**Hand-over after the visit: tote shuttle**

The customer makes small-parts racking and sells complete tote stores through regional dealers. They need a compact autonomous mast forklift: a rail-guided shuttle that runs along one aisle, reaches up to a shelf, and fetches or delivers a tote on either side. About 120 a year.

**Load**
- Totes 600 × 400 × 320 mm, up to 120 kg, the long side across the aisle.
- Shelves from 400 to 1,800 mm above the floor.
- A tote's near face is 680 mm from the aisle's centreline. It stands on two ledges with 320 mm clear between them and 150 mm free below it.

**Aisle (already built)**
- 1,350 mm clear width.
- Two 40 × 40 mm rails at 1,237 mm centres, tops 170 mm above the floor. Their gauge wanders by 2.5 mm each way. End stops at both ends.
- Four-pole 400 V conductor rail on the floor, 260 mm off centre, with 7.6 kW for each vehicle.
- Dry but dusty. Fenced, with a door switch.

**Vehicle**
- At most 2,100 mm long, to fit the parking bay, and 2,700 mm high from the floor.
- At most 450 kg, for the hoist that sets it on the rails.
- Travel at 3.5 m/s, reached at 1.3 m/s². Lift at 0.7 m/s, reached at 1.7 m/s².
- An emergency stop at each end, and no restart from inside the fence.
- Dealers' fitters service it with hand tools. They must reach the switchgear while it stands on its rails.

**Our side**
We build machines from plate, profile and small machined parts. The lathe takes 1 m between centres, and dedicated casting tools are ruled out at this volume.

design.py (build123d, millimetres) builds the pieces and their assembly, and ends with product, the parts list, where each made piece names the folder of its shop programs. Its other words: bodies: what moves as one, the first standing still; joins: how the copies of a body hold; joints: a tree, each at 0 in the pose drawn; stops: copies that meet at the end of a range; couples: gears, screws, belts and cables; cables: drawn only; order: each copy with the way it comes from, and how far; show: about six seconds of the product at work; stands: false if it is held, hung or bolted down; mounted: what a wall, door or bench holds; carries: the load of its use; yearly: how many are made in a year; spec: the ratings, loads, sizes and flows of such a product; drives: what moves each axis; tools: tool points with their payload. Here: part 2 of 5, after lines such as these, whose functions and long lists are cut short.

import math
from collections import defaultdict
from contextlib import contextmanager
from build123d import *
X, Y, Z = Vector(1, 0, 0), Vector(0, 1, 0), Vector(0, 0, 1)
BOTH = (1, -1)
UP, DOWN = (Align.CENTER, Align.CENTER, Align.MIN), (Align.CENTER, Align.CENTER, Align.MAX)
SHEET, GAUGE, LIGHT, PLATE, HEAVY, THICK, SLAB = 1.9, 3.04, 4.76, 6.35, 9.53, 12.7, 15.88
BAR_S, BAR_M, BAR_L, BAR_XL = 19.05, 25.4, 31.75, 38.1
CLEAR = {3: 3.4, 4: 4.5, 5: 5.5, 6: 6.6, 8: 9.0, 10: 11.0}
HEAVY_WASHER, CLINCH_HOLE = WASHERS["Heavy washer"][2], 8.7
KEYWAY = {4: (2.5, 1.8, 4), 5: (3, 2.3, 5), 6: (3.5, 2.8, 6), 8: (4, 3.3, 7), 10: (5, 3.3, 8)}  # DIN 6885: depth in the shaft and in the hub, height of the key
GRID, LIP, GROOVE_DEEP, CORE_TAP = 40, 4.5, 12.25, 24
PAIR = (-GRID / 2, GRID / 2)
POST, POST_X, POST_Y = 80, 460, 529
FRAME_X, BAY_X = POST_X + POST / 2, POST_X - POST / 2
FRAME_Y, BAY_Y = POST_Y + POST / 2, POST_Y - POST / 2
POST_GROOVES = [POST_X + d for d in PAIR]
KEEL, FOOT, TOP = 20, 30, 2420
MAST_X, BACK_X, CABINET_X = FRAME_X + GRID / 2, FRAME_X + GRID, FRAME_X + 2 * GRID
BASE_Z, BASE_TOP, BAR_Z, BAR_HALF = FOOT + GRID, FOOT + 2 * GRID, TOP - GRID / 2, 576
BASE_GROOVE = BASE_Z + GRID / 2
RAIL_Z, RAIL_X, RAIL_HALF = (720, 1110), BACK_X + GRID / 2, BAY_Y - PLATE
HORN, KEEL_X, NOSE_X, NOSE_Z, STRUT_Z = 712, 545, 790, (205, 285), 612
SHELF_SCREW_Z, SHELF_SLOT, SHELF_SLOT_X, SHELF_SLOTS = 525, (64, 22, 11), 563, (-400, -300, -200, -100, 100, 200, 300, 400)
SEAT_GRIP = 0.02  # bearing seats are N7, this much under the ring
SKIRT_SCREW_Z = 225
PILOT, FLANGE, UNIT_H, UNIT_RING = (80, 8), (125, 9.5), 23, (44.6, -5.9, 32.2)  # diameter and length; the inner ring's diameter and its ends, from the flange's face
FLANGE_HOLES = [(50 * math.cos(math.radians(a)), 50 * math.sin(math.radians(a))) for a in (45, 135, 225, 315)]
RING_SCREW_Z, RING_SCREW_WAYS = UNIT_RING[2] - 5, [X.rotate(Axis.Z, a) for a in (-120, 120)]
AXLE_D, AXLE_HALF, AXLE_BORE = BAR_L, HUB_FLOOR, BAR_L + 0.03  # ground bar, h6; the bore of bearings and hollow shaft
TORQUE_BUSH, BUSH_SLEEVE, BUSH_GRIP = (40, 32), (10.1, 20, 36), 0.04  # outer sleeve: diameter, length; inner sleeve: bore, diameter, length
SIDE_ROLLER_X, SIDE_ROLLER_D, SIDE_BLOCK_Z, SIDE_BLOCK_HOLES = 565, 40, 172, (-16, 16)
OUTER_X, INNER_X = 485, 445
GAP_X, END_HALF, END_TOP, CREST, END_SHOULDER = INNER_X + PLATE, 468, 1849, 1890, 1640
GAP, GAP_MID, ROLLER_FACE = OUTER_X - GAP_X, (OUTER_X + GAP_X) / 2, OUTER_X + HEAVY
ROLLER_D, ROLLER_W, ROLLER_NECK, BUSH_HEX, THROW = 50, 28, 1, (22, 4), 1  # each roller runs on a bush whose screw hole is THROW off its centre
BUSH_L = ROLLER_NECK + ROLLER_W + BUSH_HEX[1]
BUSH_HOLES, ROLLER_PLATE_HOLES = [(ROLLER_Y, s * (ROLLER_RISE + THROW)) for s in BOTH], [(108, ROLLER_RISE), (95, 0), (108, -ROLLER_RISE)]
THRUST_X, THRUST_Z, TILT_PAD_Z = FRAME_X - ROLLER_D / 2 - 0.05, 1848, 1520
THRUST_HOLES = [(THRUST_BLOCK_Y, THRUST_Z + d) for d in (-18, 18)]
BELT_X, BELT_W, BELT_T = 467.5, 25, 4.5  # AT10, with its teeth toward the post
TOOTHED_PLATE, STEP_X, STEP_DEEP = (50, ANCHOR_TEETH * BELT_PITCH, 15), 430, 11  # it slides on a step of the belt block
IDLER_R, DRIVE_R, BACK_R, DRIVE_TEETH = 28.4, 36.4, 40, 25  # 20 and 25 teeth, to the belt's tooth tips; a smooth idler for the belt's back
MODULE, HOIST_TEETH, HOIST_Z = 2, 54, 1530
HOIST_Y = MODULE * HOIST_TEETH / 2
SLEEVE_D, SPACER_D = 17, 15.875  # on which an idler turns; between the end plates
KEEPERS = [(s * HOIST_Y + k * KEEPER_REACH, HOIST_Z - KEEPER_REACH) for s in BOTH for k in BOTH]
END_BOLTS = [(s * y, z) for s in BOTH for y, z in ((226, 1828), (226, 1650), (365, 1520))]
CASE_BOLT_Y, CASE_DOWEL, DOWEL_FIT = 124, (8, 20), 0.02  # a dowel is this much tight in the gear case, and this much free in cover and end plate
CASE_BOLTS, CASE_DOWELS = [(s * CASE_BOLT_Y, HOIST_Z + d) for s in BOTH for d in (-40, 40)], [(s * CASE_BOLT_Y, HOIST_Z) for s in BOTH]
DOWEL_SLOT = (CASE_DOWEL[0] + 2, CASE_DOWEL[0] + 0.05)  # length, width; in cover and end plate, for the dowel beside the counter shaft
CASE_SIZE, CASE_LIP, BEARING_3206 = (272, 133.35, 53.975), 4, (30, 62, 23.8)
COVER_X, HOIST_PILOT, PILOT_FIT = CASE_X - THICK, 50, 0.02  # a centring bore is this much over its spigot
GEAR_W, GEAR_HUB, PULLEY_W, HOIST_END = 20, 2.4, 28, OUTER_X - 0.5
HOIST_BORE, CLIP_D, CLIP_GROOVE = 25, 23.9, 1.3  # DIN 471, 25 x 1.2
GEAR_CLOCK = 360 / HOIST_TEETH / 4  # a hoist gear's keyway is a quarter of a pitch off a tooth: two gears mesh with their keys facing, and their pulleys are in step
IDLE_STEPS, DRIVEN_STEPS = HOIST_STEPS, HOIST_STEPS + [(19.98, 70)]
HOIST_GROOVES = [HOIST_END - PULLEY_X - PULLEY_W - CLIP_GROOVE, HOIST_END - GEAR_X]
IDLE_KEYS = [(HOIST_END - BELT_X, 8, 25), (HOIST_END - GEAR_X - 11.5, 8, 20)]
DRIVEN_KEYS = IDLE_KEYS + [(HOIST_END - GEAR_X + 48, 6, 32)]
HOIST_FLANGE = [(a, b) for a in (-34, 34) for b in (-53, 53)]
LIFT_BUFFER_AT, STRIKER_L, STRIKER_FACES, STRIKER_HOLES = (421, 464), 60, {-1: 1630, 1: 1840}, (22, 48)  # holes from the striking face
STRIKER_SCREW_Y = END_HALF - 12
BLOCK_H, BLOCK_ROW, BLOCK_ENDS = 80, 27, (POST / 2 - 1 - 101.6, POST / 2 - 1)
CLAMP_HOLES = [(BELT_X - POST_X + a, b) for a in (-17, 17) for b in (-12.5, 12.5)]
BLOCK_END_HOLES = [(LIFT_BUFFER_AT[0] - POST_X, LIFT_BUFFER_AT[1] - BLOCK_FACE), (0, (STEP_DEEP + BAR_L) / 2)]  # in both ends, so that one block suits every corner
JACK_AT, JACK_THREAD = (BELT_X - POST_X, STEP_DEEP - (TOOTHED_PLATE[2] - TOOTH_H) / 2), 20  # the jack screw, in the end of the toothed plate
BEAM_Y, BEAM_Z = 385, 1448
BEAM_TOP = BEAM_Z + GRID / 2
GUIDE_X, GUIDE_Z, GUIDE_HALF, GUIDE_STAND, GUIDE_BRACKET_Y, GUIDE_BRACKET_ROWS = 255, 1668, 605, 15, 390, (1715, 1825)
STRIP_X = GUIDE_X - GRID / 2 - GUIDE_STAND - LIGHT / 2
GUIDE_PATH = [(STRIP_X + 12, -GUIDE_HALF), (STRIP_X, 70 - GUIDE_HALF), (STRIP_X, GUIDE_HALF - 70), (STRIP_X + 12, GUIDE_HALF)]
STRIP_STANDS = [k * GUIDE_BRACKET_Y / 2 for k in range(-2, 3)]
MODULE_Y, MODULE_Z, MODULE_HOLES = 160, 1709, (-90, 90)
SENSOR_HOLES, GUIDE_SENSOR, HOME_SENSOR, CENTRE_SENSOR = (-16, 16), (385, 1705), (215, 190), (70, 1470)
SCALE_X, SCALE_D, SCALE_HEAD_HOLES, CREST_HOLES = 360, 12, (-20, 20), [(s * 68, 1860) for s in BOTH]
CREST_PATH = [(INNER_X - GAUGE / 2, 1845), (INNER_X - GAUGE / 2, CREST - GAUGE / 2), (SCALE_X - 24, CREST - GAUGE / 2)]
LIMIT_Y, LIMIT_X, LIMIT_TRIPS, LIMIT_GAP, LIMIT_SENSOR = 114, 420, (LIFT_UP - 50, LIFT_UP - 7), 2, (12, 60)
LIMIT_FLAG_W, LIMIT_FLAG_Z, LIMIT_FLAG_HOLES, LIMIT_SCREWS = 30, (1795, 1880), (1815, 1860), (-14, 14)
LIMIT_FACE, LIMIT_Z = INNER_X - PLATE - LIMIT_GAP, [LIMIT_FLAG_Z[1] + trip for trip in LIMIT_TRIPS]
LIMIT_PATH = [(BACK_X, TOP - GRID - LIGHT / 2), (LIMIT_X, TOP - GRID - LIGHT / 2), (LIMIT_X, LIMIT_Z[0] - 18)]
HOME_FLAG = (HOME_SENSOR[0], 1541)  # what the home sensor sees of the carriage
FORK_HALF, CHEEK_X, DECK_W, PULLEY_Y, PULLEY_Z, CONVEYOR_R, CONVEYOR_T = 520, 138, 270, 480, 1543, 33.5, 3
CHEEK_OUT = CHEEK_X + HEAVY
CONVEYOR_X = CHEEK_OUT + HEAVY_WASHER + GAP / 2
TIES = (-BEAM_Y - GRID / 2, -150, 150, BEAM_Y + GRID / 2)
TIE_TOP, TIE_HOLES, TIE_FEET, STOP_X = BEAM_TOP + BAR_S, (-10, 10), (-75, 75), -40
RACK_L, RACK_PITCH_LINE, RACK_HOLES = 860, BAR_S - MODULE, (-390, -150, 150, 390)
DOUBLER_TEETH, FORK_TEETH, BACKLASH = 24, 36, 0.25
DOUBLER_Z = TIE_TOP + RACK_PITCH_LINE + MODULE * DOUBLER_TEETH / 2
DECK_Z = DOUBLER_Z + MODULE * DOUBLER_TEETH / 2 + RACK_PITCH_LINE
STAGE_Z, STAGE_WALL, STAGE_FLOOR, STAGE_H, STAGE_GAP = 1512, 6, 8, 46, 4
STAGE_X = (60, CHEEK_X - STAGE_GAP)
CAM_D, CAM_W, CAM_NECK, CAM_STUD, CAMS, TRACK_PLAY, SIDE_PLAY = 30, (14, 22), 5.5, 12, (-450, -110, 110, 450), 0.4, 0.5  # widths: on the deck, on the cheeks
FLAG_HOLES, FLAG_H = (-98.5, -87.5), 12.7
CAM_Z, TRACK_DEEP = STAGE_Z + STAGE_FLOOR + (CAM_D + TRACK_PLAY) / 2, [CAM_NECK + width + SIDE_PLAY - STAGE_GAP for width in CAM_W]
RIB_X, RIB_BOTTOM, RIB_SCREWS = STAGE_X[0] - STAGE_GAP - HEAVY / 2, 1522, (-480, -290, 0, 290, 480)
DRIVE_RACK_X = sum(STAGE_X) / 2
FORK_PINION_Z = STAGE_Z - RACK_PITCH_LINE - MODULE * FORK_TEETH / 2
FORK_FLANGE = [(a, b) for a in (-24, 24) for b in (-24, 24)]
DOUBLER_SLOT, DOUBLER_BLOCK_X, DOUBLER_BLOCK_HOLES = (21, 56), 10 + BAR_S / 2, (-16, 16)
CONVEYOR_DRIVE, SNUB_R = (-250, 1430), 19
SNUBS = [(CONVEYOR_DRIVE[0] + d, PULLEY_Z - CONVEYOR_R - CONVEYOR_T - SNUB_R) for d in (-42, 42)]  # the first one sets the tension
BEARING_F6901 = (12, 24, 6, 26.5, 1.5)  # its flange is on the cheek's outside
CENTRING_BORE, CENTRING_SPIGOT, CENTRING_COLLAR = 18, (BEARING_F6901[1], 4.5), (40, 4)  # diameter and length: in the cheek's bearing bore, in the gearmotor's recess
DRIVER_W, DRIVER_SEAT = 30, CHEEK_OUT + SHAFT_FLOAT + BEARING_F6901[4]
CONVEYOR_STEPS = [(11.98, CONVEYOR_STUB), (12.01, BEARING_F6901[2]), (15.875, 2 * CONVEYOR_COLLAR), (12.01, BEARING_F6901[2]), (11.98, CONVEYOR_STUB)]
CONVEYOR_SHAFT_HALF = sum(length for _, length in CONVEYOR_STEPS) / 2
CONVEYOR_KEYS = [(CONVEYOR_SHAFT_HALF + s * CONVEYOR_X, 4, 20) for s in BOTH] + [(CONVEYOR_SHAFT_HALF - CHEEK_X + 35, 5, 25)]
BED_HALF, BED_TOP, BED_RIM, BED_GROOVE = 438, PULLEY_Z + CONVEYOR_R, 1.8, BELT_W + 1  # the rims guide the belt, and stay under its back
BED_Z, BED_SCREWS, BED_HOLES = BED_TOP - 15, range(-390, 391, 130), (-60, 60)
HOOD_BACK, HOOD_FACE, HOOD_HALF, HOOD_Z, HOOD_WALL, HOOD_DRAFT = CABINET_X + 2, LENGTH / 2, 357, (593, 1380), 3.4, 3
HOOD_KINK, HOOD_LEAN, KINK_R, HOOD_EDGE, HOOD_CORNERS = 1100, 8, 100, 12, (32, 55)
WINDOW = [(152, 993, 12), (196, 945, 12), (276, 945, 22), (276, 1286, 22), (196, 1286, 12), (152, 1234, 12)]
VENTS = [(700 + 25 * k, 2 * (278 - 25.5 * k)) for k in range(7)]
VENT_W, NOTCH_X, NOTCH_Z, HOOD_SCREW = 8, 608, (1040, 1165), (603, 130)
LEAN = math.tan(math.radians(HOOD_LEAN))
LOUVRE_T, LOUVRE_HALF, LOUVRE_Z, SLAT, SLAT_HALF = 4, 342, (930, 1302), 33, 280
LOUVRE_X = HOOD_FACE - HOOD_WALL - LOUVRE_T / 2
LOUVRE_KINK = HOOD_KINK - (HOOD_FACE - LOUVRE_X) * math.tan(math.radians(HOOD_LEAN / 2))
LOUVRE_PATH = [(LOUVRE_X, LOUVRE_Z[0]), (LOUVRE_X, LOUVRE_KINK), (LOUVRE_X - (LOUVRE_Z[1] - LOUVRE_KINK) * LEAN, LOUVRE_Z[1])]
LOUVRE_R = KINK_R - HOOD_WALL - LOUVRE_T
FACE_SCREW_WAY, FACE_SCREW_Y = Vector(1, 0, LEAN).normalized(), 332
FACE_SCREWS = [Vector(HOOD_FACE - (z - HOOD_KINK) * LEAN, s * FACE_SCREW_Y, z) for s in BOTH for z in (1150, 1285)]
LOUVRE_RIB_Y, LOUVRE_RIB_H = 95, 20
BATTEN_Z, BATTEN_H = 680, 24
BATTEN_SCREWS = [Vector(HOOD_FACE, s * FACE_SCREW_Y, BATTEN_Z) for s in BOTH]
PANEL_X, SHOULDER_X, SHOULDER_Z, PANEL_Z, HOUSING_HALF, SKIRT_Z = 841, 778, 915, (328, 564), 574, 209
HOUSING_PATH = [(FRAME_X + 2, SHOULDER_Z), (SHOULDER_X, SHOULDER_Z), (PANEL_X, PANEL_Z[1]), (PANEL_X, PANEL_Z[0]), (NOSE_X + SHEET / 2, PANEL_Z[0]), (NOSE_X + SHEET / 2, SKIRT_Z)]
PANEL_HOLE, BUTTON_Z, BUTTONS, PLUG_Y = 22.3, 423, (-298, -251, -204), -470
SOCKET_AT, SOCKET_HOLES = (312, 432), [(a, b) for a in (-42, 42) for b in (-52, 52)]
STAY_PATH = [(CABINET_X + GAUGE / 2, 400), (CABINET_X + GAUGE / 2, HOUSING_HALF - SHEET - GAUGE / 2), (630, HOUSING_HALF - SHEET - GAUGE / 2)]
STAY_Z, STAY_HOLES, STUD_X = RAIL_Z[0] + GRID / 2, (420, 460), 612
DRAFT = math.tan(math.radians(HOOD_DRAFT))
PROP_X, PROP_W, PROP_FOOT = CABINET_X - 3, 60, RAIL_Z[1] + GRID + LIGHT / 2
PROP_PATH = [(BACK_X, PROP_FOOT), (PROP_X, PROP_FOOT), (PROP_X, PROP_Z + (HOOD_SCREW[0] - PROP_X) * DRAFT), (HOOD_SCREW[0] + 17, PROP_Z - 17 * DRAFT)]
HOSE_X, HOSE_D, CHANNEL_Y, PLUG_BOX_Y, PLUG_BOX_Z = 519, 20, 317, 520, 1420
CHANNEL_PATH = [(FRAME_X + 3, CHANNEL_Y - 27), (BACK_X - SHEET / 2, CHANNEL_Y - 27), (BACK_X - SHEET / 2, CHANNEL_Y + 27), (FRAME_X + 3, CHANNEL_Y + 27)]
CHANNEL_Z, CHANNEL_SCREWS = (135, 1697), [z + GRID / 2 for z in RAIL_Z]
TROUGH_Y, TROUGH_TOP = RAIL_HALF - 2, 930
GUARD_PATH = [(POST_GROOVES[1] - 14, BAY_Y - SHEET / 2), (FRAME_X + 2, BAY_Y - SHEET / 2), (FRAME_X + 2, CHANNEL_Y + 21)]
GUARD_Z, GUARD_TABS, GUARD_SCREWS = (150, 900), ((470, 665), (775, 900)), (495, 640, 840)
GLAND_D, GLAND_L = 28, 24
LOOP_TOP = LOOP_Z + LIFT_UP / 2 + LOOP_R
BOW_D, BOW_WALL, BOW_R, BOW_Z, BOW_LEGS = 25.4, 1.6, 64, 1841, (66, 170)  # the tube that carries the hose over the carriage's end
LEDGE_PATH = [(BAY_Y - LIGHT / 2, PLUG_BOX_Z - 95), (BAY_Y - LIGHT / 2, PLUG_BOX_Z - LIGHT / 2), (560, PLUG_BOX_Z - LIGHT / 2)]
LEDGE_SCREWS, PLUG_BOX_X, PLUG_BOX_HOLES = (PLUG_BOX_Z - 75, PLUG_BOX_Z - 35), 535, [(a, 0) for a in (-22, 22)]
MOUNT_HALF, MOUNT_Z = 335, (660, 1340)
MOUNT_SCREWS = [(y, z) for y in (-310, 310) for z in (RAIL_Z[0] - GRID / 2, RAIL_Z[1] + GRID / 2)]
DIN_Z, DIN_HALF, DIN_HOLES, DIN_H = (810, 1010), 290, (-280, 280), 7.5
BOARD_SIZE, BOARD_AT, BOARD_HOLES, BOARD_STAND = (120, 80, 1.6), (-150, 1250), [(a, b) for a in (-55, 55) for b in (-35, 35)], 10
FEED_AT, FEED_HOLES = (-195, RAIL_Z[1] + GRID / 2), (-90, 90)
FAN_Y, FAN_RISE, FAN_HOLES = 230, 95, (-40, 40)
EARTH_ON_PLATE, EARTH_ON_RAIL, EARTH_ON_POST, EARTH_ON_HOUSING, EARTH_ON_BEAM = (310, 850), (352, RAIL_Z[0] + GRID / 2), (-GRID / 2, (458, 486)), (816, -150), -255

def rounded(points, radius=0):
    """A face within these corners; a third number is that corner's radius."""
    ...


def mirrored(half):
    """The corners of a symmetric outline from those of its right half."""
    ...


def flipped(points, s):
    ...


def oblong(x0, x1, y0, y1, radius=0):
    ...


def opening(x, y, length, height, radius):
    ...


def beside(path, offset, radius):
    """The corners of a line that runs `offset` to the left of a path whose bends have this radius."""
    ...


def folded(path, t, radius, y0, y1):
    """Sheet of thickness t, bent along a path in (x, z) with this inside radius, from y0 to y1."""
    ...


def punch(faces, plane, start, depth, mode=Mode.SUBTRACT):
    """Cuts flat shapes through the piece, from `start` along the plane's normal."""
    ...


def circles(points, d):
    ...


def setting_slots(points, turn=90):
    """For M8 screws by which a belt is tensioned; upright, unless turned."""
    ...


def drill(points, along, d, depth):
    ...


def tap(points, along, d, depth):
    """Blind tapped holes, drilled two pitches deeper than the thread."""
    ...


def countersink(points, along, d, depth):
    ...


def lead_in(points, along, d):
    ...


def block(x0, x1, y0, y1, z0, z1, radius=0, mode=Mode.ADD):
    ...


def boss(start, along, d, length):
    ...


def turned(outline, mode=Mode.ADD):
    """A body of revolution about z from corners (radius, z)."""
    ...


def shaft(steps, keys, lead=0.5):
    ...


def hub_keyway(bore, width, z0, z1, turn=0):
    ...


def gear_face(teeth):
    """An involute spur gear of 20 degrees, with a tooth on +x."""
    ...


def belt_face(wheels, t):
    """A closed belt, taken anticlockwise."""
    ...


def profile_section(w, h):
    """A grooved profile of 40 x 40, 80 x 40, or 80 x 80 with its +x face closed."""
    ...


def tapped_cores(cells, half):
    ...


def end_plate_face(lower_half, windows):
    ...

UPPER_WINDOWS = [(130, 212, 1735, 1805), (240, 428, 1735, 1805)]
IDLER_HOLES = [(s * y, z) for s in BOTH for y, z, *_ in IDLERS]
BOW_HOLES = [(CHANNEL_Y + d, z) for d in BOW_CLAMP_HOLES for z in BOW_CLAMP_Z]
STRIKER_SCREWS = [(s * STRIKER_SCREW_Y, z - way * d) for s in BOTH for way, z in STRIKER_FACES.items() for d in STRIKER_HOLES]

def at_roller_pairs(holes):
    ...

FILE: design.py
def dowel_seats(hole, slot):
    """A reamed hole locates on one dowel of the gear case; a slot in line with it takes the other, and only keeps the piece from turning."""
    circles([hole], CASE_DOWEL[0] + DOWEL_FIT)
    with Locations(slot):
        SlotOverall(*DOWEL_SLOT, mode=Mode.SUBTRACT)


def make_outer_end_plate():
    face = end_plate_face([(136, 1476), (165, 1530), (225, 1530), (335, 1470), (385, 1470), (385, 1575)], UPPER_WINDOWS + [(240, 372, 1625, 1700), (20, 212, 1625, 1700)])
    with BuildPart() as plate:
        with BuildSketch():
            add(face)
            add([rounded(flipped([(345, 1530), (290, 1530), (340, 1498)], s), 6) for s in BOTH], mode=Mode.SUBTRACT)
            circles(at_roller_pairs(ROLLER_PLATE_HOLES), 8)
            circles(at_roller_pairs(BUSH_HOLES), CLEAR[8])
            circles([(d, TILT_PAD_Z) for d in PAIR] + [HOME_FLAG], 5)
            circles(THRUST_HOLES, CLEAR[6])
        extrude(amount=HEAVY / 2, both=True)
        countersink([(y, z, HEAVY / 2) for y, z in IDLER_HOLES + END_BOLTS + CASE_BOLTS + KEEPERS], -Z, 8, HEAVY)
    return plate.part


def make_inner_end_plate():
    foot = BEAM_Z - GRID / 2
    face = end_plate_face([(140, 1462), (170, 1520), (250, 1520), (340, foot), (BEAM_Y + GRID, foot), (BEAM_Y + GRID, BEAM_TOP + 5), (385, 1520), (385, 1575)], UPPER_WINDOWS + [(240, 372, 1615, 1678), (20, 212, 1615, 1678)])
    with BuildPart() as plate:
        with BuildSketch():
            add(face)
            add([rounded(flipped([(26, 1742), (92, 1742), (92, 1804)], s), 8) for s in BOTH], mode=Mode.SUBTRACT)
            circles([(s * HOIST_Y, HOIST_Z) for s in BOTH], 86)  # the gear case goes in with its pulleys
            circles(CASE_BOLTS + [(s * (BEAM_Y + d), BEAM_Z) for s in BOTH for d in PAIR], CLEAR[8])
            circles([(s * MODULE_Y + d, MODULE_Z) for s in BOTH for d in MODULE_HOLES] + BOW_HOLES + CREST_HOLES + [(-LIMIT_Y, z) for z in LIMIT_FLAG_HOLES], 5)
            dowel_seats((-CASE_BOLT_Y, HOIST_Z), (CASE_BOLT_Y, HOIST_Z))
            circles(THRUST_HOLES, CLEAR[6])
        extrude(amount=PLATE / 2, both=True)
        countersink([(y, z, -PLATE / 2) for y, z in IDLER_HOLES + END_BOLTS], Z, 8, PLATE)
        countersink([(y, z, PLATE / 2) for y, z in STRIKER_SCREWS], -Z, 8, PLATE)
        countersink([(s * GUIDE_BRACKET_Y, z, PLATE / 2) for s in BOTH for z in GUIDE_BRACKET_ROWS], -Z, 5, PLATE)
    return plate.part


def make_plate_spacer():
    # Between the end plates, tapped from both ends
    with BuildPart() as spacer:
        Cylinder(SPACER_D / 2, GAP, align=UP)
        drill([(0, 0, 0)], Z, 8, GAP)
    return spacer.part


SLEEVE_OUTSIDE = [(SLEEVE_D / 2 - 0.3, GAP), (SLEEVE_D / 2, GAP - 0.3), (SLEEVE_D / 2, 0)]


def make_idler_sleeve():
    # Clamped by its screw, it carries an idler of the conveyor
    with BuildPart() as sleeve:
        turned([*SLEEVE_OUTSIDE, (CLEAR[8] / 2, 0), (CLEAR[8] / 2, GAP)])
    return sleeve.part


def make_idler_pin():
    # Carries an idler of the hoist between the end plates, tapped from both ends
    with BuildPart() as pin:
        turned([*SLEEVE_OUTSIDE, (4, 0), (4, GAP)])
    return pin.part


def make_roller_plate():
    """Carries a pair of guide rollers; its x is the vehicle's y."""
    with BuildPart() as plate:
        with BuildSketch():
            add(rounded([(GRID + 7, -50), (122, -50), (132, 0), (122, 50), (GRID + 7, 50)], 12))
            circles(BUSH_HOLES, 8)
            circles(ROLLER_PLATE_HOLES, CLEAR[8])
        extrude(amount=HEAVY / 2, both=True)
    return plate.part


def make_tilt_pad():
    # Runs 0.7 off the guide post, far below the thrust roller, and stops the carriage from tilting along the aisle
    with BuildPart() as pad:
        with BuildSketch():
            RectangleRounded(70, 40, 8)
        extrude(amount=LIGHT / 2, both=True)
        countersink([(d, 0, LIGHT / 2) for d in PAIR], -Z, 5, LIGHT)
    return pad.part


def make_lift_striker():
    # Meets a lift buffer with its end at z = 0
    with BuildPart() as striker:
        Box(BAR_XL, BAR_XL, STRIKER_L, align=UP)
        drill([(-BAR_XL / 2, STRIKER_SCREW_Y - LIFT_BUFFER_AT[1], z) for z in STRIKER_HOLES], X, CLEAR[8], BAR_XL)
    return striker.part


def make_thrust_block():
    # Carries the roller that bears on the guide post's inner face
    with BuildPart() as holder:
        Box(50.8, BAR_M, GAP)
        drill([(z - THRUST_Z, 0, -GAP / 2) for _, z in THRUST_HOLES], Z, 6, GAP)
        drill([(-THROW, -BAR_M / 2, THRUST_X - GAP_MID)], Y, 8, BAR_M)
    return holder.part


POCKET_R, POCKET_DEPTH = MODULE * (HOIST_TEETH + 2) / 2 + 3, CASE_SIZE[2] - CASE_LIP - BEARING_3206[2]
LIP_D = 54


def make_gear_case():
    # Holds the gear pair and two 3206 bearings in N7 seats; its dowel holes are reamed in the set-up that bores the seats
    centres = [(s * HOIST_Y, 0, 0) for s in BOTH]
    with BuildPart() as case:
        Box(*CASE_SIZE, align=DOWN)
        drill(centres, -Z, 2 * POCKET_R, POCKET_DEPTH)
        drill(centres, -Z, BEARING_3206[1] - SEAT_GRIP, CASE_SIZE[2] - CASE_LIP)
        lead_in([(s * HOIST_Y, 0, -POCKET_DEPTH) for s in BOTH], -Z, BEARING_3206[1] - SEAT_GRIP)
        drill(centres, -Z, LIP_D, CASE_SIZE[2])
        drill([(y, z - HOIST_Z, 0) for y, z in CASE_BOLTS], -Z, CLEAR[8], CASE_SIZE[2])
        drill([(y, 0, 0) for y, _ in CASE_DOWELS], -Z, CASE_DOWEL[0] - DOWEL_FIT, CASE_SIZE[2])
    return case.part


def make_gear_cover():
    # Shuts the gear case, and centres the gearmotor on the driven shaft by its bore and two dowels; its +z faces the gearmotor
    with BuildPart() as cover:
        with BuildSketch():
            RectangleRounded(*CASE_SIZE[:2], 5)
            circles([(HOIST_Y, 0)], HOIST_PILOT + PILOT_FIT)
            circles([(a + HOIST_Y, b) for a, b in HOIST_FLANGE], 8)
            circles([(y, z - HOIST_Z) for y, z in CASE_BOLTS], CLEAR[8])
            dowel_seats((CASE_BOLT_Y, 0), (-CASE_BOLT_Y, 0))
        extrude(amount=THICK / 2, both=True)
        lead_in([(HOIST_Y, 0, THICK / 2)], -Z, HOIST_PILOT + PILOT_FIT)
    return cover.part


def hoist_shaft(steps, keys):
    with BuildPart() as spindle:
        shaft(steps, keys)
        for z in HOIST_GROOVES:
            turned([(CLIP_D / 2, z), (HOIST_BORE, z), (HOIST_BORE, z + CLIP_GROOVE), (CLIP_D / 2, z + CLIP_GROOVE)], Mode.SUBTRACT)
    return spindle.part


def make_driven_shaft():
    # Reaches into the gearmotor's hollow shaft
    return hoist_shaft(DRIVEN_STEPS, DRIVEN_KEYS)


def make_counter_shaft():
    # Turns against the driven shaft
    return hoist_shaft(IDLE_STEPS, IDLE_KEYS)


def gear(teeth, width, bore, hub_d=0, hub_l=0, key=0, clock=0):
    with BuildPart() as wheel:
        extrude(gear_face(teeth), amount=width, dir=Z)
        if hub_l:
            boss((0, 0, width), Z, hub_d, hub_l)
        drill([(0, 0, 0)], Z, bore, width + hub_l)
        lead_in([(0, 0, width + hub_l)], -Z, bore)
        if key:
            hub_keyway(bore, key, 0, width + hub_l, clock)
    return wheel.part


HOIST_GEAR = (HOIST_TEETH, GEAR_W, HOIST_BORE, 38, GEAR_HUB, 8, GEAR_CLOCK)  # teeth, width, bore, hub, its length, key, its angle
FORK_PINION = (FORK_TEETH, 20, 16, 32, 14, 5)
DOUBLER = (DOUBLER_TEETH, BAR_S, 7.97)  # reamed 0.03 under its dowel pin


def make_hoist_gear():
    return gear(*HOIST_GEAR)


def make_belt_block():
    """Anchors a belt's end and seats a lift buffer. Its z stands upright, its +y lies on the post."""
    with BuildPart() as holder:
        block(*BLOCK_ENDS, 0, BAR_L, -BLOCK_H / 2, BLOCK_H / 2)
        block(STEP_X - POST_X, BLOCK_ENDS[1], 0, STEP_DEEP, -BLOCK_H / 2, BLOCK_H / 2, mode=Mode.SUBTRACT)
        countersink([(d, STEP_DEEP, s * BLOCK_ROW) for d in PAIR for s in BOTH], Y, 8, BAR_L)
        tap([(a, STEP_DEEP, b) for a, b in CLAMP_HOLES], Y, 5, 12)
        for s in BOTH:
            tap([(a, b, s * BLOCK_H / 2) for a, b in BLOCK_END_HOLES], -s * Z, 8, 18)
    return holder.part


def make_jack_plate():
    # On the far end of each belt block; its screw draws the toothed plate along. The upper screws level the carriage and share its weight out, and the lower ones then set the tension
    with BuildPart() as jack:
        with BuildSketch():
            add(oblong(BLOCK_END_HOLES[0][0] - 13, JACK_AT[0] + 13, JACK_AT[1] - 10, BAR_L - 0.5, 3))
            circles(BLOCK_END_HOLES, CLEAR[8])
            circles([JACK_AT], CLEAR[6])
        extrude(amount=PLATE / 2, both=True)
    return jack.part


def make_clamp_plate():
    """Presses the belt's teeth into the toothed plate."""
    with BuildPart() as plate:
        with BuildSketch():
            add(opening(BELT_X - POST_X, 0, *TOOTHED_PLATE[:2], 2))
            circles(CLAMP_HOLES, CLEAR[5])
        extrude(amount=LIGHT / 2, both=True)
    return plate.part


def make_crest_bracket():
    """Carries the scale's read head."""
    with BuildPart() as bracket:
        folded(CREST_PATH, GAUGE, GAUGE, -82, 82)
        punch([oblong(-48, 48, CREST_PATH[0][1] - 10, THRUST_Z + 25, 6)], Plane.YZ, INNER_X - GAUGE, GAUGE)  # clears the thrust block's screws
        drill([(INNER_X, y, z) for y, z in CREST_HOLES], -X, CLEAR[5], GAUGE)
        drill([(SCALE_X, y, CREST) for y in SCALE_HEAD_HOLES], -Z, CLEAR[5], GAUGE)
        drill([(SCALE_X, 0, CREST)], -Z, SCALE_D + 6, GAUGE)
    return bracket.part


def make_limit_bracket():
    # Hangs under the front top bar, and holds both limit sensors by their nuts, which set the gap
    with BuildPart() as bracket:
        folded(LIMIT_PATH, LIGHT, LIGHT + 1, -26, 26)
        drill([(MAST_X, d, TOP - GRID) for d in LIMIT_SCREWS], -Z, CLEAR[8], LIGHT)
        drill([(LIMIT_X - LIGHT / 2, 0, z) for z in LIMIT_Z], X, LIMIT_SENSOR[0] + 0.5, LIGHT)
    return bracket.part


def make_limit_flag():
    # Long enough to cover the lower sensor until the buffers are fully squeezed
    with BuildPart() as flag:
        with BuildSketch():
            add(oblong(-LIMIT_FLAG_W / 2, LIMIT_FLAG_W / 2, *LIMIT_FLAG_Z, 3))
        extrude(amount=PLATE / 2, both=True)
        countersink([(0, z, PLATE / 2) for z in LIMIT_FLAG_HOLES], -Z, 5, PLATE)
    return flag.part


def make_carriage_beam():
    with BuildPart() as beam:
        extrude(profile_section(2 * GRID, GRID), amount=INNER_X, both=True)
        tapped_cores(PAIR, INNER_X)
    return beam.part


def make_guide_bracket():
    nose = GUIDE_X + GRID / 2
    with BuildPart() as bracket:
        with BuildSketch():
            add(rounded([(nose, GUIDE_Z - 18), (INNER_X, GUIDE_Z - 18), (INNER_X, END_TOP - 4), (412, END_TOP - 4), (305, GUIDE_Z + 18), (nose, GUIDE_Z + 18)], 3))
            add(rounded([(328, 1690), (352, 1690), (352, 1728)], 6), mode=Mode.SUBTRACT)
            circles([(408, 1785), (395, 1748)], 24)
            circles([(GUIDE_SENSOR[0] + d, GUIDE_SENSOR[1]) for d in SENSOR_HOLES], 4)
        extrude(amount=HEAVY / 2, both=True)
        tap([(INNER_X, z, 0) for z in GUIDE_BRACKET_ROWS], -X, 5, 12)
        tap([(nose, GUIDE_Z, 0)], X, 5, 12)
    return bracket.part


def make_side_guide():
    with BuildPart() as guide:
        extrude(profile_section(GRID, GRID), amount=GUIDE_HALF - 3, both=True)
        drill([(0, GRID / 2, y) for y in STRIP_STANDS], -Y, CLEAR[5], GRID)
    return guide.part

def make_guide_strip():
    """Flared at both ends; its z is the vehicle's y."""
    with BuildPart() as strip:
        folded(GUIDE_PATH, LIGHT, 2 * LIGHT, -22, 22)
        countersink([(STRIP_X - LIGHT / 2, 0, y) for y in STRIP_STANDS], X, 5, LIGHT)
    return strip.part


# Load handler
def make_fork_cheek():
    """One plate for both sides, with the holes of both gearmotors."""
    top = DECK_Z + 4
    with BuildPart() as cheek:
        with BuildSketch():
            add(rounded([(-330, 1392), (100, 1392), (170, BEAM_TOP), (440, BEAM_TOP), (FORK_HALF - 6, 1520, 24), (FORK_HALF - 6, top, 28),
                         (6 - FORK_HALF, top, 28), (6 - FORK_HALF, 1520, 24), (-440, BEAM_TOP), (-330, BEAM_TOP)], 10))
            add(oblong(-165, -70, 1408, 1455, 12), mode=Mode.SUBTRACT)
            add(oblong(195, 360, 1484, 1540, 12), mode=Mode.SUBTRACT)
            circles([(y, CAM_Z) for y in CAMS], CAM_STUD)
            circles([(s * PULLEY_Y, PULLEY_Z) for s in BOTH] + SNUBS[1:], 8)
            setting_slots(SNUBS[:1], 0)
            circles([(y + d, BEAM_TOP + BAR_S / 2) for y in TIES for d in TIE_HOLES], CLEAR[6])
            circles([(y, BED_Z) for y in BED_SCREWS], 6)
            circles([CONVEYOR_DRIVE], BEARING_F6901[1] + SEAT_GRIP)
            circles([(0, FORK_PINION_Z)], 40.2)
            circles([(y + a, z + b) for y, z in (CONVEYOR_DRIVE, (0, FORK_PINION_Z)) for a, b in FORK_FLANGE], CLEAR[5])
            circles([(CENTRE_SENSOR[0], CENTRE_SENSOR[1] + d) for d in SENSOR_HOLES], 4)
        extrude(amount=HEAVY / 2, both=True)
    return cheek.part


def make_fork_tie():
    # Its z is the vehicle's x, its y stands upright
    with BuildPart() as tie:
        Box(BAR_XL, BAR_S, 2 * CHEEK_X)
        for s in BOTH:
            tap([(d, 0, s * CHEEK_X) for d in TIE_HOLES], -s * Z, 6, 14)
        drill([(0, BAR_S / 2, x) for x in TIE_FEET], -Y, CLEAR[8], BAR_S)
        drill([(0, BAR_S / 2, 0)], -Y, CLEAR[5], BAR_S)
        drill([(0, BAR_S / 2, STOP_X)], -Y, 8, BAR_S)
    return tie.part


def make_conveyor_shaft():
    # Drives both belts, under the telescope
    with BuildPart() as spindle:
        shaft(CONVEYOR_STEPS, CONVEYOR_KEYS)
        for z, way in ((0, Z), (2 * CONVEYOR_SHAFT_HALF, -Z)):
            tap([(0, 0, z)], way, 5, 12)
    return spindle.part


CENTRING_OUTSIDE = [(CENTRING_SPIGOT[0] / 2 - 0.5, CENTRING_SPIGOT[1]), (CENTRING_SPIGOT[0] / 2, CENTRING_SPIGOT[1] - 0.5), (CENTRING_SPIGOT[0] / 2, 0), (CENTRING_COLLAR[0] / 2, 0), (CENTRING_COLLAR[0] / 2, 0.2 - CENTRING_COLLAR[1])]


def make_centring_ring():
    # Centres the conveyor's gearmotor in the same bore as the shaft's bearing
    with BuildPart() as spigot:
        turned([*CENTRING_OUTSIDE, (CENTRING_BORE / 2, CENTRING_OUTSIDE[-1][1]), (CENTRING_BORE / 2, CENTRING_SPIGOT[1])])
    return spigot.part


def make_bed_rail():
    # Carries a slider bed and the tote on it; its y stands upright
    top, floor = BED_TOP + BED_RIM, BED_TOP - PLATE
    with BuildPart() as rail:
        block(CHEEK_OUT, CHEEK_OUT + BAR_XL, top - BAR_M, top, -BED_HALF, BED_HALF)
        block(CONVEYOR_X - BED_GROOVE / 2, CONVEYOR_X + BED_GROOVE / 2, floor, top, -BED_HALF, BED_HALF, mode=Mode.SUBTRACT)
        drill([(CHEEK_OUT, BED_Z, y) for y in BED_SCREWS], X, CLEAR[6], BAR_XL)
        drill([(CONVEYOR_X, floor, y) for y in BED_HOLES], -Y, 5, BAR_M)
    return rail.part


def make_slider_bed():
    # Screwed near its middle only, so that it can grow in its groove
    with BuildPart() as bed:
        Box(BAR_M, PLATE, 2 * BED_HALF)
        countersink([(0, PLATE / 2, y) for y in BED_HOLES], -Y, 5, PLATE)
    return bed.part


def make_fork_flag():
    # Under the middle stage; the centre sensor sees it only while the fork is home
    with BuildPart() as flag:
        block(-STAGE_X[1], FLAG_HOLES[1] + 6, -BAR_S / 2, BAR_S / 2, -FLAG_H, 0)
        drill([(x, 0, 0) for x in FLAG_HOLES], -Z, CLEAR[5], FLAG_H)
    return flag.part


def stage_section(stock=0):
    """A floor between two hollow beams, each with a track outside and inside; with stock, as it is extruded."""
    (x0, x1), low, high = STAGE_X, STAGE_FLOOR + stock, STAGE_FLOOR + CAM_D + TRACK_PLAY - stock
    inner, outer = x0 + TRACK_DEEP[0], x1 - TRACK_DEEP[1]
    sill = [(x0, low), (x0, STAGE_FLOOR)] * bool(stock)
    with BuildSketch() as section:
        add(rounded(mirrored([(x1, 0), (x1, low), (outer + stock, low), (outer + stock, high), (x1, high), (x1, STAGE_H), (x0, STAGE_H), (x0, high), (inner - stock, high), (inner - stock, low), *sill])))
        add([oblong(s * (inner + STAGE_WALL), s * (outer - STAGE_WALL), STAGE_WALL, STAGE_H - STAGE_WALL) for s in BOTH], mode=Mode.SUBTRACT)
    return section.sketch


def make_middle_stage():
    # Its z lies along the fork, its y stands upright
    with BuildPart() as stage:
        extrude(stage_section(), amount=FORK_HALF, both=True)
        punch([opening(0, 0, *DOUBLER_SLOT, 5)], Plane.XZ, -STAGE_FLOOR, STAGE_FLOOR)
        drill([(DRIVE_RACK_X, 0, z) for z in RACK_HOLES], Y, CLEAR[5], STAGE_WALL)
        drill([(DRIVE_RACK_X, STAGE_H, z) for z in RACK_HOLES], -Y, 11, STAGE_WALL)
        drill([(s * DOUBLER_BLOCK_X, 0, z) for s in BOTH for z in DOUBLER_BLOCK_HOLES], Y, 5, STAGE_FLOOR)
        drill([(STOP_X, 0, 0)], Y, 8, STAGE_FLOOR)
        drill([(x, 0, -CENTRE_SENSOR[0]) for x in FLAG_HOLES], Y, 5, STAGE_WALL)
    return stage.part


RACK_GAPS = int(RACK_L / 2 / (math.pi * MODULE)) - 1


def make_rack():
    # Module 2, with its pitch line on z = 0 and a gap at its middle
    half, slope = (math.pi * MODULE / 2 + BACKLASH) / 2, math.tan(math.radians(20))
    gap = [(-half - MODULE * slope, MODULE), (-half + 1.25 * MODULE * slope, -1.25 * MODULE), (half - 1.25 * MODULE * slope, -1.25 * MODULE), (half + MODULE * slope, MODULE)]
    teeth = [(k * math.pi * MODULE + x, z) for k in range(-RACK_GAPS, RACK_GAPS + 1) for x, z in gap]
    with BuildPart() as rack:
        extrude(Plane.XZ * rounded([(RACK_L / 2, MODULE), (RACK_L / 2, -RACK_PITCH_LINE), (-RACK_L / 2, -RACK_PITCH_LINE), (-RACK_L / 2, MODULE), *teeth]), amount=BAR_S / 2, both=True)
        tap([(x, 0, -RACK_PITCH_LINE) for x in RACK_HOLES], Z, 5, 9)
    return rack.part


def make_fork_pinion():
    return gear(*FORK_PINION)


def make_doubling_pinion():
    return gear(*DOUBLER)


def make_pinion_block():
    # A bronze bearing for the doubling pinion's pin
    with BuildPart() as bearing:
        Box(BAR_S, BAR_S, 46, align=(Align.CENTER, Align.MIN, Align.CENTER))
        drill([(-BAR_S / 2, DOUBLER_Z - STAGE_Z - STAGE_FLOOR, 0)], X, 8.03, BAR_S)
        drill([(0, 0, z) for z in DOUBLER_BLOCK_HOLES], Y, CLEAR[5], BAR_S)
    return bearing.part


def make_deck_rib():
    with BuildPart() as rib:
        with BuildSketch():
            add(rounded(mirrored([(FORK_HALF - 5, RIB_BOTTOM, 5), (FORK_HALF - 5, DECK_Z, 1)])))
            circles([(y, CAM_Z) for y in CAMS], CAM_STUD)
        extrude(amount=HEAVY / 2, both=True)
        tap([(y, DECK_Z, 0) for y in RIB_SCREWS], -Y, 5, 10)
    return rib.part


DECK_HOLES = [(s * RIB_X, y) for s in BOTH for y in RIB_SCREWS] + [(0, y) for y in RACK_HOLES]


def make_fork_deck():
    with BuildPart() as deck:
        with BuildSketch():
            RectangleRounded(DECK_W, 2 * FORK_HALF, 15)
        extrude(amount=LIGHT / 2, both=True)
        countersink([(x, y, LIGHT / 2) for x, y in DECK_HOLES], -Z, 5, LIGHT)
    return deck.part


# Covers
def hood_body(inset=0.0, past=0.0):
    """The hood's outside, or with an inset the room in it."""
    rims = []
    for x in (HOOD_BACK - past, HOOD_FACE + 1):
        grow = (HOOD_FACE - x) * DRAFT - inset
        corners = [(HOOD_HALF + grow, HOOD_Z[0] - grow, HOOD_CORNERS[0] + grow), (HOOD_HALF + grow, HOOD_Z[1] + grow, HOOD_CORNERS[1] + grow)]
        rims.append(Plane.YZ.offset(x) * rounded(mirrored(corners)))
    face_line = beside([(HOOD_FACE, 400), (HOOD_FACE, HOOD_KINK), (HOOD_FACE - 500 * LEAN, HOOD_KINK + 500)], inset, KINK_R)
    with BuildPart() as body:
        loft(rims, ruled=True)
        punch([rounded(face_line + [(HOOD_FACE + 50, face_line[-1][1]), (HOOD_FACE + 50, 400)])], Plane.XZ, -500, 1000)
        front = [f for f in body.faces() if f.normal_at().X > 0.9]
        rim = [e for f in front for e in f.edges() if sum(any(e.is_same(o) for o in g.edges()) for g in front) == 1]
        fillet(rim, HOOD_EDGE - inset)
    return body.part


HOOD_SCREW_WAY = Vector(DRAFT, 0, 1).normalized()
HOOD_SCREWS = [Vector(HOOD_SCREW[0], s * HOOD_SCREW[1], HOOD_Z[1] + (HOOD_FACE - HOOD_SCREW[0]) * DRAFT) for s in BOTH]


def make_hood():
    outside, room = hood_body(), hood_body(HOOD_WALL, 1)
    with BuildPart() as hood:
        add(outside)
        add(room, mode=Mode.SUBTRACT)
        punch([rounded(mirrored(WINDOW))] + [oblong(-w / 2, w / 2, z - VENT_W / 2, z + VENT_W / 2, VENT_W / 2) for z, w in VENTS], Plane.YZ, HOOD_FACE - 60, 70)
        punch([oblong(-HOOD_HALF - 30, HOOD_HALF + 30, *NOTCH_Z)], Plane.YZ, HOOD_BACK, NOTCH_X - HOOD_BACK)
        drill([p + HOOD_SCREW_WAY for p in HOOD_SCREWS], -HOOD_SCREW_WAY, CLEAR[6], 8)
        drill([p + FACE_SCREW_WAY for p in FACE_SCREWS], -FACE_SCREW_WAY, CLEAR[4], 8)
        drill(BATTEN_SCREWS, -X, CLEAR[4], HOOD_WALL)
    return hood.part


def make_louvre():
    with BuildPart() as louvre:
        folded(LOUVRE_PATH, LOUVRE_T, LOUVRE_R, -LOUVRE_HALF, LOUVRE_HALF)
        for k in range(-5, 6):
            z = HOOD_KINK + (k + 0.5) * SLAT
            x = LOUVRE_X - max(0, z - LOUVRE_KINK) * LEAN
            square = Plane((x, 0, z), x_dir=Y, z_dir=(1, 0, LEAN * (k >= 0)))
            punch([oblong(-SLAT_HALF, SLAT_HALF, -3.5, 3.5, 3)], square, -5, 10)
            if k in (-1, 0):
                punch([oblong(-22, 22, -7.5, 7.5, 7)], square, -5, 10)
        drill(FACE_SCREWS, -FACE_SCREW_WAY, CLEAR[4], 10)
    return louvre.part


def make_louvre_rib():
    # Glued behind the slats
    front, back = (beside(LOUVRE_PATH, LOUVRE_T / 2 + depth, LOUVRE_R + LOUVRE_T / 2) for depth in (0, LOUVRE_RIB_H))
    with BuildPart() as rib:
        extrude(rounded(front + back[::-1]), amount=LOUVRE_T / 2, both=True)
    return rib.part


def make_hood_batten():
    # Stiffens the hood's face under its vents, behind the lowest pair of screw heads
    with BuildPart() as batten:
        with BuildSketch():
            RectangleRounded(2 * LOUVRE_HALF, BATTEN_H, 4)
            circles([(p.Y, 0) for p in BATTEN_SCREWS], CLEAR[4])
        extrude(amount=LOUVRE_T / 2, both=True)
    return batten.part


def make_housing_front():
    half, sill = HOOD_HALF + 19, HOOD_Z[0] - (HOOD_FACE - PANEL_X + 6) * DRAFT - 0.5
    with BuildPart() as front:
        folded(HOUSING_PATH, SHEET, SHEET, -HOUSING_HALF, HOUSING_HALF)
        slope = (Vector(SHOULDER_X, 0, SHOULDER_Z) - Vector(PANEL_X, 0, PANEL_Z[1])).normalized()
        sloping = Plane((PANEL_X, 0, PANEL_Z[1]), x_dir=Y, z_dir=Y.cross(slope))
        punch([oblong(-half, half, (sill - PANEL_Z[1]) / slope.Z, 500, 40)], sloping, -10, 20)
        block(FRAME_X, SHOULDER_X, -half, half, SHOULDER_Z - 10, SHOULDER_Z + 10, mode=Mode.SUBTRACT)
        block(FRAME_X - 20, CABINET_X + 4, -548, 548, SHOULDER_Z - 10, SHOULDER_Z + 10, 8, Mode.SUBTRACT)
        behind = PANEL_X - SHEET
        drill([(behind, y, BUTTON_Z) for y in (0, PLUG_Y, *BUTTONS)], X, PANEL_HOLE, 2 * SHEET)
        drill([(behind, *SOCKET_AT)], X, 60, 2 * SHEET)
        drill([(behind, SOCKET_AT[0] + a, SOCKET_AT[1] + b) for a, b in SOCKET_HOLES], X, CLEAR[4], 2 * SHEET)
        drill([(*EARTH_ON_HOUSING, PANEL_Z[0] - SHEET)], Z, CLEAR[8], 2 * SHEET)
        drill([(NOSE_X, s * (FRAME_Y - HEAVY / 2), SKIRT_SCREW_Z) for s in BOTH], X, CLEAR[5], SHEET)
    return front.part


def make_housing_cheek():
    inside = beside(HOUSING_PATH, -SHEET / 2, 1.5 * SHEET)[:-1]
    with BuildPart() as cheek:
        with BuildSketch():
            add(rounded(inside + [(NOSE_X, NOSE_Z[1] + 4), (FRAME_X + 2, STRUT_Z + 4)]))
            circles([(STUD_X, STAY_Z)], 6)  # for a flush stud, which the paint hides
        extrude(amount=SHEET / 2, both=True)
    return cheek.part


def make_housing_stay():
    # Its z is the vehicle's y
    with BuildPart() as stay:
        folded(STAY_PATH, GAUGE, GAUGE, -18, 18)
        drill([(CABINET_X, 0, y) for y in STAY_HOLES], X, CLEAR[8], GAUGE)
        punch([oblong(STUD_X - 4, STAY_PATH[-1][0] + 10, -4, 4, 4)], Plane.XY, HOUSING_HALF - 10, 10)  # the housing's stud slides in
    return stay.part


def make_hood_prop():
    # Holds the hood's roof from the cross rail
    with BuildPart() as prop:
        folded(PROP_PATH, LIGHT, LIGHT + 1, -PROP_W / 2, PROP_W / 2)
        drill([(RAIL_X, 0, PROP_FOOT - LIGHT)], Z, CLEAR[8], 2 * LIGHT)
        drill([HOOD_SCREWS[0] - Y * HOOD_SCREW[1]], -HOOD_SCREW_WAY, CLINCH_HOLE, 10)
    return prop.part


# Electrics
def make_hose_channel():
    """Guides the hose's moving leg, and flares into the back of a trough for its loop. Its z is the vehicle's y, its y points down."""
    edge = CHANNEL_Y + 20
    flare = [(-LOOP_TOP, CHANNEL_Y), (-LOOP_TOP, edge), (-TROUGH_TOP, edge, 80), (-TROUGH_TOP, TROUGH_Y, 10), (-CHANNEL_Z[0], TROUGH_Y, 10), (-CHANNEL_Z[0], CHANNEL_Y)]
    with BuildPart() as channel:
        folded(CHANNEL_PATH, SHEET, SHEET, -CHANNEL_Z[1], -CHANNEL_Z[0])
        block(FRAME_X, BACK_X + 1, -LOOP_TOP, 0, edge, edge + 20, mode=Mode.SUBTRACT)  # the hose's loop runs up and down here
        punch([rounded(flare)], Plane.YZ, BACK_X - SHEET, SHEET, Mode.ADD)
        drill([(BACK_X, -z, CHANNEL_Y) for z in CHANNEL_SCREWS] + [(BACK_X, -SHELF_SCREW_Z, CHANNEL_Y + 2 * GRID)], -X, CLEAR[8], SHEET)
    return channel.part


def make_hose_guard():
    # The trough's other wall, which keeps the loop off the carriage; its z is the vehicle's y, its y points down
    (low, high), (above, _) = GUARD_TABS
    with BuildPart() as guard:
        folded(GUARD_PATH, SHEET, SHEET, -GUARD_Z[1], -GUARD_Z[0])
        for z0, z1 in ((GUARD_Z[0], low), (high, above)):  # clear of the inner plate and the rail link
            block(POST_X, BACK_X, -z1, -z0, TROUGH_Y, BAY_Y, mode=Mode.SUBTRACT)
        drill([(POST_GROOVES[1], -z, BAY_Y) for z in GUARD_SCREWS], -Z, CLEAR[8], SHEET)
    return guard.part


def make_hose_bow():
    with BuildPart() as bow:
        with BuildLine(Plane.XZ) as path:
            Line((0, -BOW_LEGS[0]), (0, 0))
            CenterArc((BOW_R, 0), BOW_R, 180, -180)
            Line((2 * BOW_R, 0), (2 * BOW_R, -BOW_LEGS[1]))
        with BuildSketch(Plane.XY.offset(-BOW_LEGS[0])) as section:
            Circle(BOW_D / 2)
            Circle(BOW_D / 2 - BOW_WALL, mode=Mode.SUBTRACT)
        sweep(section.sketch, path=path.line)
    return bow.part


def make_rod_holder():
    # Under the front base member; the scale stands in it
    with BuildPart() as holder:
        with BuildSketch():
            add(rounded(mirrored([(14, SCALE_X - 14), (36, FRAME_X), (36, BACK_X)]), 5))
            circles([(0, SCALE_X)], 8)
        extrude(amount=PLATE / 2, both=True)
        countersink([(d, MAST_X, -PLATE / 2) for d in PAIR], Z, 8, PLATE)
    return holder.part


def make_plug_ledge():
    """Its x is the vehicle's y, its y the vehicle's -x."""
    with BuildPart() as ledge:
        folded(LEDGE_PATH, LIGHT, LIGHT, -570, -FRAME_X - 3)
        web = [(-570, PLUG_BOX_Z - 16), (-570, PLUG_BOX_Z - 28), (-FRAME_X, LEDGE_PATH[0][1]), (-464, LEDGE_PATH[0][1]), (-464, PLUG_BOX_Z - 16)]
        punch([oblong(-600, -400, PLUG_BOX_Z - 200, PLUG_BOX_Z - 16)], Plane.YZ, BAY_Y - 10, 20)
        punch([rounded(web)], Plane.YZ, BAY_Y - LIGHT, LIGHT, Mode.ADD)
        drill([(BAY_Y, -POST_GROOVES[1], z) for z in LEDGE_SCREWS], -X, CLEAR[8], LIGHT)
        drill([(PLUG_BOX_Y, -PLUG_BOX_X, PLUG_BOX_Z)], -Z, GLAND_D + 1, LIGHT)
        drill([(PLUG_BOX_Y, a - PLUG_BOX_X, PLUG_BOX_Z) for a, _ in PLUG_BOX_HOLES], -Z, CLEAR[5], LIGHT)
    return ledge.part


def make_switch_bracket():
    with BuildPart() as bracket:
        with BuildSketch():
            add(rounded(mirrored([(30, BASE_Z), (30, BASE_TOP + 10), (12, HOME_SENSOR[1] + 28)]), 5))
            circles([(d, BASE_GROOVE) for d in (-15, 15)], CLEAR[8])
            circles([(0, HOME_SENSOR[1] + d) for d in SENSOR_HOLES], 4)
        extrude(amount=LIGHT / 2, both=True)
    return bracket.part


def make_mounting_plate():
    # Carries the switchgear under the front hood
    with BuildPart() as plate:
        with BuildSketch():
            add(oblong(-MOUNT_HALF, MOUNT_HALF, *MOUNT_Z, 20))
            circles(MOUNT_SCREWS + [(FAN_Y + d, FEED_AT[1]) for d in FAN_HOLES] + [EARTH_ON_PLATE], CLEAR[8])
            circles([(FAN_Y, FEED_AT[1] + FAN_RISE)], 114)
            circles([(d * s, z + d) for z in RAIL_Z for d in PAIR for s in BOTH], 24)
            circles([(y, z) for y in DIN_HOLES for z in DIN_Z], CLEAR[4])
            circles([(BOARD_AT[0] + a, BOARD_AT[1] + b) for a, b in BOARD_HOLES], 4.2)
            add([oblong(y - 60, y + 60, 895, 925, 15) for y in (-220, -80, 80, 220)], mode=Mode.SUBTRACT)
        extrude(amount=SHEET / 2, both=True)
    return plate.part


def make_fuse_board():
    # Shares the 24 V out among four fused branches, each with a lamp; it is no part of the stop circuit
    with BuildPart() as board:
        with BuildSketch():
            Rectangle(*BOARD_SIZE[:2])
            circles(BOARD_HOLES, 3.2)
        extrude(amount=BOARD_SIZE[2])
    return board.part


HEADS = {"Button": ("ISO7380", {3: (5.7, 1.65, 2), 4: (7.6, 2.2, 2.5), 5: (9.5, 2.75, 3), 6: (10.5, 3.3, 4), 8: (14, 4.4, 5), 10: (17.5, 5.5, 6)}),
         "Cap": ("ISO4762", {5: (8.5, 5, 4), 6: (10, 6, 5), 8: (13, 8, 6)}), "Countersunk": ("ISO10642", {5: (11.2, 3.1, 3), 8: (17.92, 4.96, 5)})}


def hexagon(across, z0, z1, mode):
    with BuildSketch(Plane.XY.offset(z0)) as flats:
        RegularPolygon(across / 2, 6, major_radius=False)
    extrude(flats.sketch, amount=z1 - z0, mode=mode)


def socket(across, top, depth):
    hexagon(across, top - depth, top, Mode.SUBTRACT)


def make_screw(kind, d, length):
    across, high, key = HEADS[kind][1][d]
    r, tip = across / 2, [(0, -length), (d / 2 - 0.5, -length), (d / 2, 0.5 - length)]
    head = {"Button": [(d / 2, 0), (r, 0), (r, 0.15 * high), (0.78 * r, 0.66 * high), (0.52 * r, high), (0, high)],
            "Cap": [(d / 2, 0), (r, 0), (r, 0.9 * high), (r - 0.1 * high, high), (0, high)], "Countersunk": [(d / 2, -high), (r, 0), (0, 0)]}[kind]
    with BuildPart() as screw:
        turned(tip + head)
        socket(key, head[-1][1], 0.55 * high)
    return screw.part


def make_lock_nut(d):
    across, flats, high = {4: (7, 3.2, 5), 5: (8, 4.7, 6.2), 6: (10, 5.2, 7), 8: (13, 6.8, 9.2)}[d]
    with BuildPart() as nut:
        hexagon(across, 0, flats, Mode.ADD)
        turned([(0, flats), (0.47 * across, flats), (0.4 * across, high), (0, high)])
        drill([(0, 0, 0)], Z, d, high)
    return nut.part


def make_sensor_nut():
    with BuildPart() as nut:
        hexagon(18, 0, 6, Mode.ADD)
        drill([(0, 0, 0)], Z, LIMIT_SENSOR[0], 6)
    return nut.part


def make_clinch_nut():
    with BuildPart() as nut:
        turned([(3, -0.9), (CLINCH_HOLE / 2, -0.9), (CLINCH_HOLE / 2, 0), (5.5, 0), (5.5, 4), (3, 4)])
    return nut.part


def make_clinch_stud():
    with BuildPart() as stud:
        turned([(0, 0), (3, 0), (3, 15.4), (2.4, 16), (0, 16)])
    return stud.part


def make_set_screw(d, length):
    with BuildPart() as screw:
        turned([(0, -length), (d / 2 - 0.6, -length), (d / 2, 0.6 - length), (d / 2, 0), (0, 0)])
        socket(d / 2, 0, 0.39 * length)
    return screw.part


def make_slot_nut():
    with BuildPart() as nut:
        punch([rounded(mirrored([(4.35, -6.4), (6.75, -4), (6.75, 0), (3.9, 0), (3.9, 1.2)]))], Plane.YZ, -8, 22, Mode.ADD)
        drill([(0, 0, 2)], -Z, 8, 10)
        boss((11.6, 0, -7.7), Z, 3, 1.5)  # the sprung ball
    return nut.part


def ring(bore, outside, length, start=0):
    with BuildPart() as part:
        turned([(bore / 2, start), (outside / 2, start), (outside / 2, start + length), (bore / 2, start + length)])
    return part.part


def make_bearing_ring(size, outer):
    bore, outside, width, *flange = size
    split = bore + 0.315 * (outside - bore)
    with BuildPart() as race:
        add(ring(split + 0.1, outside, width) if outer else ring(bore, split, width))
        if outer and flange:
            add(ring(split + 0.1, *flange, width - flange[1]))
    return race.part


def make_flange_bearing():
    bore = UNIT_RING[0] / 2 + 0.05
    with BuildPart() as housing:
        turned([(bore, -PILOT[1]), (PILOT[0] / 2 - 1, -PILOT[1]), (PILOT[0] / 2, 1 - PILOT[1]), (PILOT[0] / 2, 0), (FLANGE[0] / 2, 0), (FLANGE[0] / 2, FLANGE[1], 2),
                (PILOT[0] / 2, FLANGE[1]), (PILOT[0] / 2 - 2, UNIT_H, 3), (bore, UNIT_H)])
        drill([(a, b, 0) for a, b in FLANGE_HOLES], Z, 12, FLANGE[1])
    return housing.part


def make_flange_bearing_ring():
    with BuildPart() as race:
        add(ring(AXLE_BORE, UNIT_RING[0], UNIT_RING[2] - UNIT_RING[1], UNIT_RING[1]))
        for way in RING_SCREW_WAYS:
            drill([(0, 0, RING_SCREW_Z)], way, 6, UNIT_RING[0])
    return race.part


def make_key(width, length):
    with BuildPart() as key:
        punch([oblong(-width / 2, width / 2, -length / 2, length / 2, width / 2)], Plane.YZ, 0, KEYWAY[width][2], Mode.ADD)
    return key.part


def make_circlip():
    with BuildPart() as clip:
        with BuildSketch():
            with Locations((0, 0.6)):
                Circle(CLIP_D / 2 + 2.4)
            add([oblong(s * 2.1, s * 6.1, -15.4, -8, 0.5) for s in BOTH])
            Circle(CLIP_D / 2, mode=Mode.SUBTRACT)
            add(oblong(-2.1, 2.1, -18, 0), mode=Mode.SUBTRACT)
            circles([(s * 4.1, -13.7) for s in BOTH], 2)
        extrude(amount=1.2)
    return clip.part


def make_torque_bush():
    """Rubber, bonded between two steel sleeves; the screw clamps the longer, inner one."""
    (outside, length), (bore, sleeve, reach) = TORQUE_BUSH, BUSH_SLEEVE
    with BuildPart() as bush:
        turned(mirrored_z([(bore / 2, reach / 2), (sleeve / 2, reach / 2), (sleeve / 2, length / 2), (outside / 2, length / 2)]))
    return bush.part


ROLLERS = {  # diameter, width, neck, head radius, length and thread of the stud
    "Side roller": (SIDE_ROLLER_D, 26, 6, 9, 14, 8), "Cam roller": (CAM_D, CAM_W[1], CAM_NECK, 10, 9.5, CAM_STUD), "Deck roller": (CAM_D, CAM_W[0], CAM_NECK, 10, 9.5, CAM_STUD)}


def make_roller_stud(kind):
    _, width, neck, head, length, d = ROLLERS[kind]
    top = neck + width
    with BuildPart() as stud:
        turned([(0, -length), (d / 2, -length), (d / 2, 0), (head, 0), (head, neck - 0.1), (6, neck - 0.1), (6, top - 3), (head, top - 3), (head, top - 0.2), (0, top - 0.2)])
        socket(5, top, 4)
    return stud.part


def make_roller(kind):
    d, width, neck, head, *_ = ROLLERS[kind]
    top = neck + width
    with BuildPart() as roller:
        turned([(6.02, neck), (d / 2, neck, d / 20), (d / 2, top, d / 20), (head + 0.2, top), (head + 0.2, top - 3.1), (6.02, top - 3.1)])
    return roller.part


def make_guide_roller():
    top = ROLLER_NECK + ROLLER_W
    with BuildPart() as roller:
        turned([(7.52, ROLLER_NECK), (ROLLER_D / 2, ROLLER_NECK, 2.5), (ROLLER_D / 2, top, 2.5), (7.52, top)])
    return roller.part

def make_guide_roller_bush():
    """Turned by its hexagon until the roller bears, and then clamped by the screw through it."""
    with BuildPart() as bush:
        turned([(0, 0), (10, 0), (10, ROLLER_NECK - 0.1), (7.5, ROLLER_NECK - 0.1), (7.5, BUSH_L), (0, BUSH_L)])
        hexagon(BUSH_HEX[0], ROLLER_NECK + ROLLER_W + 0.1, BUSH_L, Mode.ADD)
        countersink([(THROW, 0, BUSH_L)], -Z, 8, BUSH_L)
    return bush.part


def pulley(r, width, channel, bore, flange=3, hub=None, key=0):
    """A pulley about z = 0; a hub is (diameter of its nose, length) on its underside."""
    # Toothed pulleys and their belts are drawn plain, and an idler is one piece with its bearings
    with BuildPart() as wheel:
        turned([(bore / 2, -width / 2), (r + flange, -width / 2), (r + flange, -channel / 2), (r, -channel / 2), (r, channel / 2), (r + flange, channel / 2), (r + flange, width / 2), (bore / 2, width / 2)])
        if hub:
            end = -width / 2 - hub[1]
            turned([(bore / 2, -width / 2), (hub[0] / 2 + 3, -width / 2), (hub[0] / 2 + 3, end + 1), (hub[0] / 2, end + 1), (hub[0] / 2, end), (bore / 2, end)])
        if key:
            hub_keyway(bore, key, -width, width)
    return wheel.part


def make_hoist_idler():
    return pulley(IDLER_R, GAP - 0.8, 27, SLEEVE_D + 0.06, 5)


def make_back_idler():
    # The belt bends backward no tighter than this, so the upper idlers stand 18 above the end plates
    return pulley(BACK_R, GAP - 0.8, 27, SLEEVE_D + 0.06)


def make_hoist_pulley():
    return pulley(DRIVE_R, PULLEY_W, 26, HOIST_BORE, 5, key=8)


def make_end_pulley():
    return pulley(CONVEYOR_R, GAP - 0.8, 27, SLEEVE_D + 0.06, 1)


def make_snub_roller():
    return pulley(SNUB_R, GAP - 0.8, 27, SLEEVE_D + 0.06, 1)


def make_conveyor_pulley():
    return pulley(CONVEYOR_R, DRIVER_W, 27, 12, 2, (15.5, CONVEYOR_X - DRIVER_W / 2 - DRIVER_SEAT), 4)


def closed_belt(wheels, t):
    with BuildPart() as belt:
        extrude(belt_face(wheels, t), amount=BELT_W / 2, both=True)
    return belt.part
